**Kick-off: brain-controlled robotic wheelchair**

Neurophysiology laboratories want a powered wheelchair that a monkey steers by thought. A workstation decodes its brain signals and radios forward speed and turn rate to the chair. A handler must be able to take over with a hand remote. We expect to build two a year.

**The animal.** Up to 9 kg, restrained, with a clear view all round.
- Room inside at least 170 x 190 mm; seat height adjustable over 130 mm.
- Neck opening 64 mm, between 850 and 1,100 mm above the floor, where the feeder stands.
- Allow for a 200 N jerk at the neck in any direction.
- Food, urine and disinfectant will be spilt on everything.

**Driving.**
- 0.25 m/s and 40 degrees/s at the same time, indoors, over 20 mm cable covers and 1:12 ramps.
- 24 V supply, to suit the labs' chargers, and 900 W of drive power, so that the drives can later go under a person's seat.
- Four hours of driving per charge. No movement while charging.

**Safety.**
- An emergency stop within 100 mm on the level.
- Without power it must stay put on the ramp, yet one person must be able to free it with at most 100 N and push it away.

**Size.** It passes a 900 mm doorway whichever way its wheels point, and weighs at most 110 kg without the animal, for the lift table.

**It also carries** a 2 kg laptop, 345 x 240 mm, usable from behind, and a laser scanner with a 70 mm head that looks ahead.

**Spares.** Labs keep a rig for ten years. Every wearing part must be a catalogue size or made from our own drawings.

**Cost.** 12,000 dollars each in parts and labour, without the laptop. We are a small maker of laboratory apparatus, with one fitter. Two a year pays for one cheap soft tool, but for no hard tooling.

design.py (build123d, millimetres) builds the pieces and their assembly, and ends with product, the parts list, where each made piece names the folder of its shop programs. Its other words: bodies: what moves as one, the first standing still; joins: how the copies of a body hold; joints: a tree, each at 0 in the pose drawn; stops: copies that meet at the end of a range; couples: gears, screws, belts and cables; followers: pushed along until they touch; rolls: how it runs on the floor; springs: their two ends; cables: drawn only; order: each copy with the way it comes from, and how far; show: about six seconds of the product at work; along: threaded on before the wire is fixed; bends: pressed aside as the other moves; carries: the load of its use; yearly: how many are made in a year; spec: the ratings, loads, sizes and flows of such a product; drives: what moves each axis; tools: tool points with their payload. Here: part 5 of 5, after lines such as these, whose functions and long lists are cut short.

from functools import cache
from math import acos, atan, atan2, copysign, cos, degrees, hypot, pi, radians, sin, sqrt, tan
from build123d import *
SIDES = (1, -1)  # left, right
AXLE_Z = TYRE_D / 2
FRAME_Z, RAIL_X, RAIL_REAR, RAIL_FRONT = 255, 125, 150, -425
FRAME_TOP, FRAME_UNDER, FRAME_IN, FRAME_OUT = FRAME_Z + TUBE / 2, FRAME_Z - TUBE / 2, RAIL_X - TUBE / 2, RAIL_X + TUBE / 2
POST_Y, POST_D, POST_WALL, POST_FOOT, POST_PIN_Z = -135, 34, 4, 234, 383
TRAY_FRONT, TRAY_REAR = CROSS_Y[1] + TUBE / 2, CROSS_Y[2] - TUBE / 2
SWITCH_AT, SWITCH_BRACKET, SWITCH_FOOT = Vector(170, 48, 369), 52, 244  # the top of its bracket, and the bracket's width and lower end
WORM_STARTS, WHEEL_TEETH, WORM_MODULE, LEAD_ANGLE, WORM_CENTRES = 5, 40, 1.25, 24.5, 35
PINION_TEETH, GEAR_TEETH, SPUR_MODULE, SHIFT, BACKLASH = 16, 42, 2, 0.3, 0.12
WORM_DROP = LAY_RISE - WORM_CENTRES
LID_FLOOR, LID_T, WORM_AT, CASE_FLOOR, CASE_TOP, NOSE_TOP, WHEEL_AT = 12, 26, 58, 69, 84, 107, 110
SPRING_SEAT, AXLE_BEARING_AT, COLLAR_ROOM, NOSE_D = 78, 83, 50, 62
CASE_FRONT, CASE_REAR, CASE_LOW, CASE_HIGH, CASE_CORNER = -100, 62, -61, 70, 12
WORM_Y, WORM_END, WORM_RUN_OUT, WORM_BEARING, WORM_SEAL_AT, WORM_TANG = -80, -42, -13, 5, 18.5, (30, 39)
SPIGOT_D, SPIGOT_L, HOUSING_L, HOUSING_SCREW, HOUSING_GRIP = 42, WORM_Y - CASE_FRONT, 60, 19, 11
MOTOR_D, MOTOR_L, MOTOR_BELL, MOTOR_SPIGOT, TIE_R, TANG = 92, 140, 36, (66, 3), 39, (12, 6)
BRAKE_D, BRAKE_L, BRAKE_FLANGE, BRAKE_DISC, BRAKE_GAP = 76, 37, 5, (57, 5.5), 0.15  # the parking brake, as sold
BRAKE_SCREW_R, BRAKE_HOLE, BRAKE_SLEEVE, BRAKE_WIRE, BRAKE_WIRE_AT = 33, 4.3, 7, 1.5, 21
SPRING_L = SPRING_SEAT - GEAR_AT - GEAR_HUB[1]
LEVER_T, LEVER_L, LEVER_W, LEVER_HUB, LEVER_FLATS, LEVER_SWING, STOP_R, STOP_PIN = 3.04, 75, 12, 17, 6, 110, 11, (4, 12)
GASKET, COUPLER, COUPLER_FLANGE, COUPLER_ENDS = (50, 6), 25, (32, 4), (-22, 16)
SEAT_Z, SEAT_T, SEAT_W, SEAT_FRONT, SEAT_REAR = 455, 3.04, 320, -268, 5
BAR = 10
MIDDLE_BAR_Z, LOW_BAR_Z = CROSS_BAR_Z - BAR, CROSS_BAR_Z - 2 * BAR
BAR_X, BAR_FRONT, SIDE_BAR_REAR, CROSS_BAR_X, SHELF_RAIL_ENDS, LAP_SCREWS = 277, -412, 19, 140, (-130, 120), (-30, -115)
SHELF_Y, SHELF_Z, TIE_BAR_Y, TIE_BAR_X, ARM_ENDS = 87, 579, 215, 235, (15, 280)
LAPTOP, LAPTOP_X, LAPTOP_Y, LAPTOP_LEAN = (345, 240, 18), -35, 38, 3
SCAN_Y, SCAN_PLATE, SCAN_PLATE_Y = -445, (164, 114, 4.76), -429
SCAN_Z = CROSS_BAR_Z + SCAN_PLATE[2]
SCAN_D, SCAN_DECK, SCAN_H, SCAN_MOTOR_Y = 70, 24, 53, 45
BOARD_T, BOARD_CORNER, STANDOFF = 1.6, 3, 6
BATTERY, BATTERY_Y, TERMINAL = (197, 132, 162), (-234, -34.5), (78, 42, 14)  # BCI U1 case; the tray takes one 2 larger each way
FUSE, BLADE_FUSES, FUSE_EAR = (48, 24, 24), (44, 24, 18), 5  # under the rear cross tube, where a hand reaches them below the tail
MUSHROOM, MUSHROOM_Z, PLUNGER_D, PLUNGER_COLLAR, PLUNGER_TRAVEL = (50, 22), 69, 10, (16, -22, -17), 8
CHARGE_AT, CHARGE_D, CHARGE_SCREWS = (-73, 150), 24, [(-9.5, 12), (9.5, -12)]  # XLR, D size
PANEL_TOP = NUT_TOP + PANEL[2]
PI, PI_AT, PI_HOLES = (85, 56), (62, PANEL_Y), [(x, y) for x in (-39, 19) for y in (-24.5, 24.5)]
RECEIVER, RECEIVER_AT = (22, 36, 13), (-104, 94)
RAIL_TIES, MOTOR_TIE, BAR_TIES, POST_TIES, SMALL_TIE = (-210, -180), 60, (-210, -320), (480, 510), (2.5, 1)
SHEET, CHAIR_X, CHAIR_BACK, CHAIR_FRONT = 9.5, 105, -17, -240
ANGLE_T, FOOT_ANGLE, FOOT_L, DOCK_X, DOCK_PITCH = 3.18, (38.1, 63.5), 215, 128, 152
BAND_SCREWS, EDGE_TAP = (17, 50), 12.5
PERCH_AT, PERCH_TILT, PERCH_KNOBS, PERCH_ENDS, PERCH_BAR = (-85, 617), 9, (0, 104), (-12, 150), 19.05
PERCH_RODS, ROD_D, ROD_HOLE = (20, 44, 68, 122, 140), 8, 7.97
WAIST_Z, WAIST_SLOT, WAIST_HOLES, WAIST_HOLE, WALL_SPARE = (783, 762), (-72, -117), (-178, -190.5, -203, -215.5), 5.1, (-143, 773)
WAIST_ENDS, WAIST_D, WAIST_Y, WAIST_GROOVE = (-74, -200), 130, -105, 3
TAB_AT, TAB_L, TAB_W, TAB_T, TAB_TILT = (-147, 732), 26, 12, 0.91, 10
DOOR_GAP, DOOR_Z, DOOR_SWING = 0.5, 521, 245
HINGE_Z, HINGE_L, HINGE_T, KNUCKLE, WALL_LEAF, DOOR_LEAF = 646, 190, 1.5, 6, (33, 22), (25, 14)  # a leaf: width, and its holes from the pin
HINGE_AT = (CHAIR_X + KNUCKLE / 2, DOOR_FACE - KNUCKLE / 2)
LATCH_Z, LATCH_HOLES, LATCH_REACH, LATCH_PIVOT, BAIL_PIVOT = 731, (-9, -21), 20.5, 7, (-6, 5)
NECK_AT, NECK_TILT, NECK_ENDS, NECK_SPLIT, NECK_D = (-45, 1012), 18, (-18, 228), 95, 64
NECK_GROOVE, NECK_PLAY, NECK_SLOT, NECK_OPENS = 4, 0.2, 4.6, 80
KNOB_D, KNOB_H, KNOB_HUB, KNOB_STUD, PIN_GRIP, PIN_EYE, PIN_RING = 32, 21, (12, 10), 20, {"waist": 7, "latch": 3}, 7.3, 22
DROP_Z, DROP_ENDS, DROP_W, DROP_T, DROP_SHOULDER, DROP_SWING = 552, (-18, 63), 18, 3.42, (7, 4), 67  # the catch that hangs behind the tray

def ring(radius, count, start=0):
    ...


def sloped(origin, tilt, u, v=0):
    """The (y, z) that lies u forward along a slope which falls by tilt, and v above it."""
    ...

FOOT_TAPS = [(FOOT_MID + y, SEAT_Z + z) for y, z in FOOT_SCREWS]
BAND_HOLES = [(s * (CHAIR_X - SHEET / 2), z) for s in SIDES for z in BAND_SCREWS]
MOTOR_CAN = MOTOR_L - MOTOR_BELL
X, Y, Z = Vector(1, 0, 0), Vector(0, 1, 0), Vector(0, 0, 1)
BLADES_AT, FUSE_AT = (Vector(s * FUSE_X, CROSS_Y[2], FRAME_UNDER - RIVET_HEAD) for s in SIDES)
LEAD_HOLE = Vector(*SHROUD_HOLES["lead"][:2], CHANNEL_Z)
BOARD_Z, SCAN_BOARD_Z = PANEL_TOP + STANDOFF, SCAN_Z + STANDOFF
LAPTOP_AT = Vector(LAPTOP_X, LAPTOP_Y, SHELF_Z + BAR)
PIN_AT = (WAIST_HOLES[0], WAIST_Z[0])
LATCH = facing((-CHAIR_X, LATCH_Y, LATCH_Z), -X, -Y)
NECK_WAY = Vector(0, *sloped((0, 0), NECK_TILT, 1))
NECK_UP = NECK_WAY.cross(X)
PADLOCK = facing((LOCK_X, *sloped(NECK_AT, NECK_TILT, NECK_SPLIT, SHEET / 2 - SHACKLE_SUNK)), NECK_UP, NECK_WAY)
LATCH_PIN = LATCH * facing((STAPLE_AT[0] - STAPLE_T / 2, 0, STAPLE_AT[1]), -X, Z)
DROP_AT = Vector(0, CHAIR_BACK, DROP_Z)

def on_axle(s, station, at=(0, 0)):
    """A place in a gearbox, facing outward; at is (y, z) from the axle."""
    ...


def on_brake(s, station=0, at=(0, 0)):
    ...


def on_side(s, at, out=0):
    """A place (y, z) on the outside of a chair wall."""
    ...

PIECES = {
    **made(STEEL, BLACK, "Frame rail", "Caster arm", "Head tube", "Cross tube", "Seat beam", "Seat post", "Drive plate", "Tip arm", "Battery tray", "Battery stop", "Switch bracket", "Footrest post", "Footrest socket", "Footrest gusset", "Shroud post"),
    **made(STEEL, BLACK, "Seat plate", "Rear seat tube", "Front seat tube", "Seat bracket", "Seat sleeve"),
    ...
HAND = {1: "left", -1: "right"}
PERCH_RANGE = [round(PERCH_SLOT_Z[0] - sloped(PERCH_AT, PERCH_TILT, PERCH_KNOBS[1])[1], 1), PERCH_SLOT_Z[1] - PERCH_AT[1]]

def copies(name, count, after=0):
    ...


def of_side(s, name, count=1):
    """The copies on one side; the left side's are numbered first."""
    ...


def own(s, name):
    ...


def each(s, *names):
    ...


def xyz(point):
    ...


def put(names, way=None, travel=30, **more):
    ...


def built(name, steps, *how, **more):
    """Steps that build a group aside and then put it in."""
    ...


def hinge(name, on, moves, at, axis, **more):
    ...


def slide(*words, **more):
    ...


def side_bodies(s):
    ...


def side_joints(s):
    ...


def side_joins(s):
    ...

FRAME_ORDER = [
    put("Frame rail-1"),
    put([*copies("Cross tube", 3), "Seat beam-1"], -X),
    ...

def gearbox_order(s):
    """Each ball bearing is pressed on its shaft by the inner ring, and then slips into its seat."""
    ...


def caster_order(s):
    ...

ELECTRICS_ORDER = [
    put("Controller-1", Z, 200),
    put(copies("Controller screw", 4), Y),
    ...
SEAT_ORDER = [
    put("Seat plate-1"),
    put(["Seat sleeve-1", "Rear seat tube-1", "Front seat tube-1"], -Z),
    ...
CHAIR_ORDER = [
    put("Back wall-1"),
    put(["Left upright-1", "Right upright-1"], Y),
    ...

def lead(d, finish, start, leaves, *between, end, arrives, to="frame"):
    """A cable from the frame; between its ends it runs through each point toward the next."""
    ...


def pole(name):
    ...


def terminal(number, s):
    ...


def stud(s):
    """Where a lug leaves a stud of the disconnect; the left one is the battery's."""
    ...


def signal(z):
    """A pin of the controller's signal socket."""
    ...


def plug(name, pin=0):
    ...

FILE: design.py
def motor_lead(s, which, finish):
    outer, top = SIDES["ab".index(which)], AXLE_Z + WORM_DROP + MOTOR_D / 2
    start, x, y = pole(f"{HAND[s]} {which}"), s * (FRAME_IN + WORM_AT + 3 * outer), 92 + 3 * outer
    tie, end = WORM_Y - HOUSING_L - MOTOR_TIE, Vector(x + s * 7 * outer, WORM_Y - HOUSING_L - MOTOR_CAN - MOTOR_BELL / 2, top - 1)
    tray = [(start.X + s * 20, y + 5, start.Z + 21 - 4 * outer), (s * (RAIL_X - 8), y, 233), (s * (RAIL_X + 20), y - 4, 232)]
    case = [(x, 58, 228), (x, -20, 226), (x, CASE_FRONT + 10, 226), (x, tie + 50, top + 10), (x, tie + 10, top + 2.6), (x, tie - 6, top + 2.6), (end.X, end.Y + 30, top + 20)]
    return lead(5, finish, start, Z, *tray, *case, end=end, arrives=-Z)

def brake_lead(s, which, finish, start, leaves, *between):
    """From behind the gear case it runs inboard of the motor's leads, and through their tie."""
    outer = {"plus": 1, "minus": -1}[which]
    inboard, tie = 8.5 - outer, WORM_Y - HOUSING_L - MOTOR_TIE
    x, top = s * (FRAME_IN + WORM_AT - inboard), AXLE_Z + WORM_DROP + sqrt((MOTOR_D / 2 + 1) ** 2 - inboard**2)
    case = [(x, 50, 225), (x, -20, 225), (x, CASE_FRONT + 5, 226), (x, tie + 50, top + 9), (x, tie + 14, top + 0.5), (x, tie, top), (x, tie - 12, top + 0.5)]
    bell, bow, end = (on_brake(s, station, (r, -s * outer)).position for station, r in ((-20, MOTOR_D / 2 + 3), (10, MOTOR_D / 2 + 4), (BRAKE_WIRE_AT, BRAKE_D / 2)))
    return lead(BRAKE_WIRE, finish, start, leaves, *between, *case, bell, bow, end=end, arrives=on_brake(s, BRAKE_WIRE_AT).position - end)


def tab_eye(s):
    return (on_side(s, TAB_AT, TAB_T) * Rot(0, 0, -s * TAB_TILT) * Pos(TAB_L, 0)).position


def lanyard(s):
    eye, hoop = tab_eye(s), (on_side(s, PIN_AT, PIN_EYE) * Pos(PIN_RING - 1, 0)).position
    return lead(1.2, "stainless steel", eye, s * X, eye + (s * 10, -12, -2), (hoop.X + s * 12, hoop.Y - 14, eye.Z + 18), end=hoop, arrives=Z, to=f"{HAND[s]} waist pin")


RED_WIRE, BLACK_WIRE = "#b01414 rubber", "black rubber"
FUSE_POLES = [FUSE_AT + (-s * 13, FUSE[1] / 2, -13) for s in SIDES]  # in, out
BLADE_POLES = [BLADES_AT + (x, BLADE_FUSES[1] / 2, -11) for x in (-15, -5, 5, 15)]  # charger: in, out; converter and brakes: out, in
CHARGE_POLES = {name: Vector(CHARGE_AT[0] + x, TRAY_REAR - 22, CHARGE_AT[1] + z) for name, (x, z) in zip(("inhibit", "plus", "minus"), ring(4, 3, 90))}
ALONG_RAIL = [(-RAIL_X, y, FRAME_TOP + 3.7) for y in (*RAIL_TIES, POST_Y, -90)]  # tied on the right rail, clear of the batteries
LAPTOP_PORTS = [LAPTOP_AT + (-LAPTOP[0] / 2, y, LAPTOP[2] / 2) for y in (36, 64)]
FOOT_LUG, BAND_LUG = on_side(-1, FOOT_TAPS[0], ANGLE_T + 1).position - 4 * Y, Vector(BAND_HOLES[-1][0], CHAIR_FRONT - SHEET - 1, SEAT_Z + BAND_SCREWS[-1] - 4)
# Supply rails
# 24 V, 100 A peak: two 12 V 36 Ah batteries in series, 80 A slow fuse, disconnect, controller, in 16 mm2 cable. The disconnect
#   is the stop button: a blow on its mushroom knob breaks the drives' supply. The charge socket (4 A) joins ahead of it through a
#   10 A fuse; the charger's plug joins the third pin to minus, and that input of the controller blocks both drives (ISO 7176-14).
# 24 V, 0.1 A: the controller's logic, from that 10 A fuse, which is pulled for storage. It stays alive when the disconnect is
#   struck, and shorts both motors.
# Motors: each on one channel of the controller, limited to 50 A, through a pair of 6 mm2. They have no encoders:
#   a camera on the ceiling gives the workstation the chair's pose and speed.
# Brakes, 24 V, 0.62 A each: plus from behind the disconnect through the 3 A fuse, minus to a brake output of the controller,
#   which is on only while it drives; 0.5 mm2, with a varistor across each coil. They close at a standstill, when the disconnect
#   is struck, and when the battery, any of the three fuses or the controller's logic fails.
# 5 V, 3 A: the power board's converter, fed from behind the disconnect through a 3 A fuse; it supplies computer and receiver.
#   As far as their blade fuses, this lead and the charge socket's have only the 80 A fuse ahead of them, and are 2.5 mm2.
#   The board turns the computer's serial line into RS-232 and passes it, with the receiver's two pulses, to the controller.
# 5 V, 0.5 A: the laptop's USB port feeds the scanner board, its three lamps, and the scanner with its motor.
CABLES = [  # their lugs, boots and plugs are left out
    lead(7, RED_WIRE, terminal(1, -1) + (0, 10, -8), Y, (-80, -20, 248), (-83, 28, 246), (-93, 68, 224), (-105, 112, 210), (-108, 152, 214), (-88, 176, 223), end=FUSE_POLES[0], arrives=-Y),
    lead(7, RED_WIRE, FUSE_POLES[1], Y, (-20, 175, 231), (40, 176, 246), (105, 166, 270), (146, 136, 290), (174, 96, 304), end=stud(1), arrives=-Y),
    lead(7, RED_WIRE, stud(-1), Y, (160, 80, 294), (160, 82, 258), (144, 74, 231), (112, 72, 230), (60, 74, 238), pole("plus") + (14, -18, 28), end=pole("plus"), arrives=-Z),
    lead(7, RED_WIRE, terminal(0, 1), Z, (TERMINAL[0], POST_Y, FRAME_TOP + 30), end=terminal(1, 1), arrives=-Z),  # the link between the batteries
    lead(7, BLACK_WIRE, terminal(0, -1) + (0, -10, -8), -Y, (-80, -236, 256), (-100, -256, 276), (-122, -240, 276), *ALONG_RAIL, (-146, -20, 272), (-156, 30, 250), (-146, 66, 233), (-115, 76, 233), (-60, 76, 240), pole("minus") + (-24, -20, 30), end=pole("minus"), arrives=-Z),
    *[motor_lead(s, which, finish) for s in SIDES for which, finish in (("a", RED_WIRE), ("b", BLACK_WIRE))],
    lead(3, RED_WIRE, FUSE_POLES[1], Y, (-28, 162, 220), (26, 162, 224), end=BLADE_POLES[0], arrives=-Y),
    lead(3, RED_WIRE, BLADE_POLES[1], Y, (40, 168, 218), (0, 168, 212), (-85, 160, 200), (-106, 130, 192), (-103, 92, 175), (-89, 78, 153), end=CHARGE_POLES["plus"], arrives=Y),
    lead(3, BLACK_WIRE, CHARGE_POLES["minus"], -Y, (-60, 72, 180), (0, 68, 228), pole("minus") + (-4, -16, 20), end=pole("minus"), arrives=-Z),
    lead(3, RED_WIRE, CHARGE_POLES["plus"], -Y, (-60, 78, 142), (70, 78, 152), (98, 88, 156), end=signal(6), arrives=-X),  # the controller's logic
    lead(2, "grey rubber", CHARGE_POLES["inhibit"], -Y, (-58, 82, 158), (70, 82, 162), (95, 91, 163), end=signal(13), arrives=-X),
    lead(3, RED_WIRE, stud(-1), Y, (160, 86, 314), (138, 130, 296), (104, 158, 272), (82, 164, 238), end=BLADE_POLES[3], arrives=-Y),
    lead(2, RED_WIRE, BLADE_POLES[2], Y, (54, 164, 240), (30, 160, 276), (2, 130, 310), plug("supply", -2) + (4, 8, 28), end=plug("supply", -2), arrives=-Z),
    lead(2, BLACK_WIRE, pole("minus"), Z, (24, 112, 256), (14, 120, 280), plug("supply", 2) + (10, 8, 28), end=plug("supply", 2), arrives=-Z),
    lead(4, "grey rubber", plug("controller"), Z, plug("controller") + (22, 6, 40), (20, 92, 328), (60, 44, 312), (78, 30, 280), (96, 54, 246), (106, 88, 204), end=signal(26), arrives=-X),
    lead(3, "grey rubber", plug("computer"), Z, plug("computer") + (18, 14, 30), end=(PI_AT[0] - 28, PI_AT[1] + 24.5, BOARD_Z + BOARD_T + 8.5), arrives=-Z),
    lead(2, "grey rubber", plug("receiver"), Z, plug("receiver") + (-12, 2, 20), end=(*RECEIVER_AT, PANEL_TOP + RECEIVER[2]), arrives=-Z),
    lead(4.5, "white rubber", LAPTOP_PORTS[0], -X, (-250, 70, 578), (-275, 78, 535), (-BAR_X, SHELF_Y - 7.4, POST_TIES[1]), (-272, 76, 478), (-215, 58, 428), (-40, 32, 404), LEAD_HOLE + (-18, 2, 42), end=LEAD_HOLE + COUPLER_ENDS[1] * Z, arrives=-Z),
    lead(4.5, "white rubber", LEAD_HOLE + COUPLER_ENDS[0] * Z, -Z, (38, 8, 306), (56, -18, 290), (90, -4, 300), (112, 30, 312), (132, 50, 300), end=(PI_AT[0] + 44.5, PI_AT[1] - 17.7, BOARD_Z + 8), arrives=-X),
    lead(3.5, BLACK_WIRE, LAPTOP_PORTS[1], -X, (-250, 102, 580), (-266, 94, 525), (7 - BAR_X, SHELF_Y, POST_TIES[0]), (-267, 84, 445), (-266, 50, 409), *[(7 - BAR_X, y, LOW_BAR_Z + BAR / 2) for y in (-60, *BAR_TIES)], (-262, -378, 406), (-225, -400, 406), (-150, -400, 408), (-100, -418, 450), plug("laptop") + (-12, 0, 24), end=plug("laptop"), arrives=-Z),
    lead(1.5, BLACK_WIRE, plug("scanner"), Z, plug("scanner") + (0, 9, 12), (-30, -420, SCAN_Z + 12), end=(-14.2, SCAN_Y + 14.2, SCAN_Z + 12), arrives=X - Y),
    lead(1.5, "#4a2412 rubber", FOOT_LUG, -Y, FOOT_LUG + (-3, -20, -12), BAND_LUG + (-11, -3, -30), BAND_LUG + (0, -5, -22), end=BAND_LUG, arrives=Z),  # it bonds the band to the foot angle
    *[lanyard(s) for s in SIDES],
    lead(1.2, "stainless steel", tab_eye(-1), -X, tab_eye(-1) + (-9, -8, -8), tab_eye(-1) + (-10, -24, 2), end=(LATCH_PIN * Pos(0, 0, PIN_EYE)).position, arrives=Z, to="latch pin"),
    brake_lead(1, "plus", RED_WIRE, BLADE_POLES[2], Y, (70, 162, 219), (104, 156, 216), (124, 124, 218), (144, 90, 222), (158, 70, 224)),
    brake_lead(-1, "plus", RED_WIRE, BLADE_POLES[2], Y, (46, 171, 217), (0, 172, 211), (-87, 164, 200), (-122, 128, 205), (-144, 90, 221), (-158, 70, 224)),
    brake_lead(1, "minus", BLACK_WIRE, signal(33), X, (112, 102, 191), (140, 88, 218), (155, 69, 224)),
    brake_lead(-1, "minus", BLACK_WIRE, signal(19), X, (95, 91, 169), (70, 81, 168), (-40, 81, 170), (-100, 83, 196), (-140, 84, 218), (-155, 69, 224)),
]

product = {
    "name": "Brain-controlled robotic wheelchair",
    "yearly": 2,
    "pieces": PIECES,
    "bodies": {
        "frame": [],
        **side_bodies(1),
        **side_bodies(-1),
        "scanner head": ["Scanner head-1"],
        "disconnect knob": ["Disconnect plunger-1", "Disconnect knob-1"],
        "door": ["Door-1", "Hinge door leaf-1", "Catch bracket-1", "Catch plate-1", *copies("Door hinge screw", 4), *copies("Bracket screw", 2), *copies("Catch screw", 2)],
        "latch lever": ["Latch lever-1"],
        "latch bail": ["Latch bail-1"],
        "perch": [*copies("Perch bar", 2), *copies("Perch rod", 5), *copies("Perch knob", 4), *copies("Knob washer", 4)],
        "latch pin": ["Latch pin-1"],
        "waste tray": ["Waste tray-1", *copies("Tray end", 2)],
        "tray catch": ["Tray catch-1"],
        "waist plate": ["Waist plate-1"],
        "shackle": ["Padlock shackle-1"],
        "padlock": ["Padlock-1"],
        "neck plate": ["Front neck plate-1", *copies("Thumb washer", 2), *copies("Neck thumb screw", 2)],
    },
    "joins": [
        *side_joins(1),
        *side_joins(-1),
        *[[a, b, "weld"] for a, b in (
            ("Battery tray-1", "Cross tube-2"), ("Battery tray-1", "Cross tube-3"), ("Seat post-1", "Seat beam-1"), ("Switch bracket-1", "Frame rail-1"),
            *[(stop, "Battery tray-1") for stop in copies("Battery stop", 3)],
            ("Footrest post-1", "Cross tube-1"), ("Footrest socket-1", "Footrest post-1"), ("Footrest gusset-1", "Footrest post-1"), ("Footrest gusset-1", "Footrest socket-1"),
            ("Seat plate-1", "Rear seat tube-1"), ("Seat plate-1", "Front seat tube-1"), ("Seat plate-1", "Seat sleeve-1"), ("Seat plate-1", "Seat bracket-1"), ("Seat bracket-1", "Seat sleeve-1"),
        )],
        *[[lamp, "Scanner board-1", "solder"] for lamp in copies("Green lamp", 3)],
        ["Receiver-1", "Electronics panel-1", "glue"],  # on double-sided foam tape
        ["Switch gasket-1", "Switch bracket-1", "glue"],
        *[[cap, tube, "press"] for cap, tube in zip(copies("Tube plug", 4), [*copies("Frame rail", 2), "Footrest post-1", "Footrest post-1"])],
        ["Socket plug-1", "Footrest socket-1", "press"],
        *[[nut, "Cross tube-3", "crimp"] for nut in copies("Frame rivet nut", 4)],
        ["Door buffer-1", "Right wall-1", "press"],
        ["Laptop tie-1", "Laptop-1", "tie"],
        *[[tie, "Frame rail-2", "tie"] for tie in copies("Rail tie", 2)],
        *[[tie, bar, "tie"] for tie, bar in zip(copies("Bar tie", 4), ("Side bar-2", "Side bar-2", "Shelf post-2", "Shelf post-2"))],
    ],
    "joints": [
        *side_joints(1),
        *side_joints(-1),
        hinge("scanner", "frame", "scanner head", (0, SCAN_Y, SCAN_Z + SCAN_DECK), Z),
        slide("disconnect", "frame", "disconnect knob", SWITCH_AT, -Z, range=[0, PLUNGER_TRAVEL], holds_by=["Disconnect-1", "Disconnect plunger-1"]),
        slide("latch pin", "frame", "latch pin", LATCH_PIN, Y, range=[0, 20], loose=True),
        hinge("latch", "frame", "latch lever", LATCH * Pos(0, 0, LATCH_PIVOT), Z, range=[0, 130], holds_by=["Latch bail-1", "Catch plate-1"]),
        hinge("bail", "latch lever", "latch bail", LATCH * Pos(BAIL_PIVOT[0], 0, BAIL_PIVOT[1]), -Z, range=[0, 180]),
        hinge("door", "frame", "door", (*HINGE_AT, HINGE_Z), Z, range=[0, DOOR_SWING], holds_by="hand", after={"latch": 130}),
        slide("perch", "frame", "perch", (0, *PERCH_AT), Z, range=PERCH_RANGE, holds_by=["Perch bar-1", "Left wall-1"]),
        slide("waste tray", "frame", "waste tray", (0, CHAIR_BACK, SEAT_Z), Y, range=[0, 230], comes_out=True, lifts_off=True, after={"tray catch": DROP_SWING}),
        hinge("tray catch", "frame", "tray catch", DROP_AT, Y, range=[-DROP_SWING, DROP_SWING], holds_by="hand"),
        slide("waist plate", "frame", "waist plate", (0, WAIST_Y, WAIST_Z[0]), -Y, range=[0, 175], comes_out=True, after={"latch": 130, "door": 120}),
        slide("padlock", "frame", "padlock", PADLOCK, -NECK_UP, range=[0, 20], loose=True, holds_by=["Padlock shackle-1", "Padlock-1"]),
        slide("shackle", "frame", "shackle", PADLOCK, NECK_UP, range=[0, 110], loose=True),
        slide("neck plate", "frame", "neck plate", (0, *NECK_AT), NECK_WAY, range=[0, NECK_OPENS], holds_by=["Thumb washer-1", "Left neck rail-1"]),
    ],
    "stops": [{"joint": f"{HAND[s]} freewheel", "at": at, "between": each(s, "Freewheel lever", "Lever stop")} for s in SIDES for at in (0, LEVER_SWING)],
    "couples": [couple for s in SIDES for couple in (
        {"follows": f"{HAND[s]} pinion", "drive": f"{HAND[s]} wheel", "ratio": -GEAR_TEETH / PINION_TEETH, "between": each(s, "Pinion shaft", "Axle gear")},
        {"follows": f"{HAND[s]} worm", "drive": f"{HAND[s]} pinion", "ratio": WHEEL_TEETH / WORM_STARTS, "between": each(s, "Worm", "Worm wheel")},
    )],
    "followers": [
        *[{"joint": f"{HAND[s]} gear slide", "between": each(s, "Axle gear", "Freewheel finger"), "toward": -1} for s in SIDES],
        {"joint": "bail", "between": ["Latch bail-1", "Catch plate-1", "Right wall-1", *copies("Catch screw", 2)], "toward": -1},
    ],
    "bends": [["Door buffer-1", "Door-1"]],
    "springs": [{"copy": own(s, "Freewheel spring"), "from": [f"{HAND[s]} gear", xyz(on_axle(s, SPRING_SEAT - SPRING_L))], "to": [f"{HAND[s]} wheel", xyz(on_axle(s, SPRING_SEAT))]} for s in SIDES],
    "rolls": {"along": [0, -1, 0], "wheels": [[f"{HAND[s]} {joint}", own(s, tyre)] for s in SIDES for joint, tyre in (("wheel", "Drive tyre"), ("caster", "Caster tyre"))]},
    "drives": [  # a wheel's speed is the controller's limit, for full speed and full turn together
        *[{"joint": f"{HAND[s]} wheel", "by": each(s, "Motor", "Motor rotor"), "rated": 21, "peak": 48, "speed": 186, "brake": True} for s in SIDES],
        {"joint": "scanner", "by": ["Scanner-1", "Scanner head-1"], "rated": 0.01, "peak": 0.02, "speed": 1980, "brake": False},
    ],
    "tools": [{"on": "Perch rod-3", "at": [0, *sloped(PERCH_AT, PERCH_TILT, PERCH_RODS[2], ROD_D / 2)], "payload_kg": 9}],
    "carries": [{"on": copies("Perch rod", 5), "newtons": 90}],
    "cables": CABLES,
    # Screws in metal that have no lock nut get thread locker, which is not listed; none goes near polycarbonate
    "order": [
        *FRAME_ORDER,
        *[step for s in SIDES for step in (*gearbox_order(s), *caster_order(s))],
        *ELECTRICS_ORDER,
        *built("seat frame", SEAT_ORDER, Z, 100),
        put("Seat bolt-1", Y, 60),
        put("Seat nut-1", -Y),
        *built("chair", CHAIR_ORDER, Z, 80),
        put(copies("Dock bolt", 4), Z),
        *[put(of_side(s, "Dock nut", 2), path=[xyz(-11 * Z), xyz(s * 60 * X)]) for s in SIDES],
        *built("waste tray", [put("Waste tray-1"), *[put(own(s, "Tray end"), s * Y) for s in SIDES]], Y, 230),
        put("Tray catch-1", Y),
        put("Catch pivot-1", Y),
        put("Laptop-1", Z),
        put(["Laptop tie-1", *copies("Bar tie", 4)], in_place="tied"),
    ],
    "show": [
        {"move": {"roll": 560, "scanner": 1080}, "seconds": 2, "steady": True},
        {"light": True, "move": {"scanner": 1440}, "seconds": 0.7, "steady": True},
        {"move": {"roll": 370, "left swivel": 180, "right swivel": -180, "scanner": 2160}, "seconds": 1.4, "steady": True},
        {"move": {"roll": 0, "scanner": 2880}, "seconds": 1.4, "steady": True},
        {"move": {"roll": 190, "left swivel": 360, "right swivel": -360, "scanner": 3600}, "seconds": 1.4, "steady": True},
    ],
    "spec": {"grams": 91000, "volts": 24, "watts": 900},
}
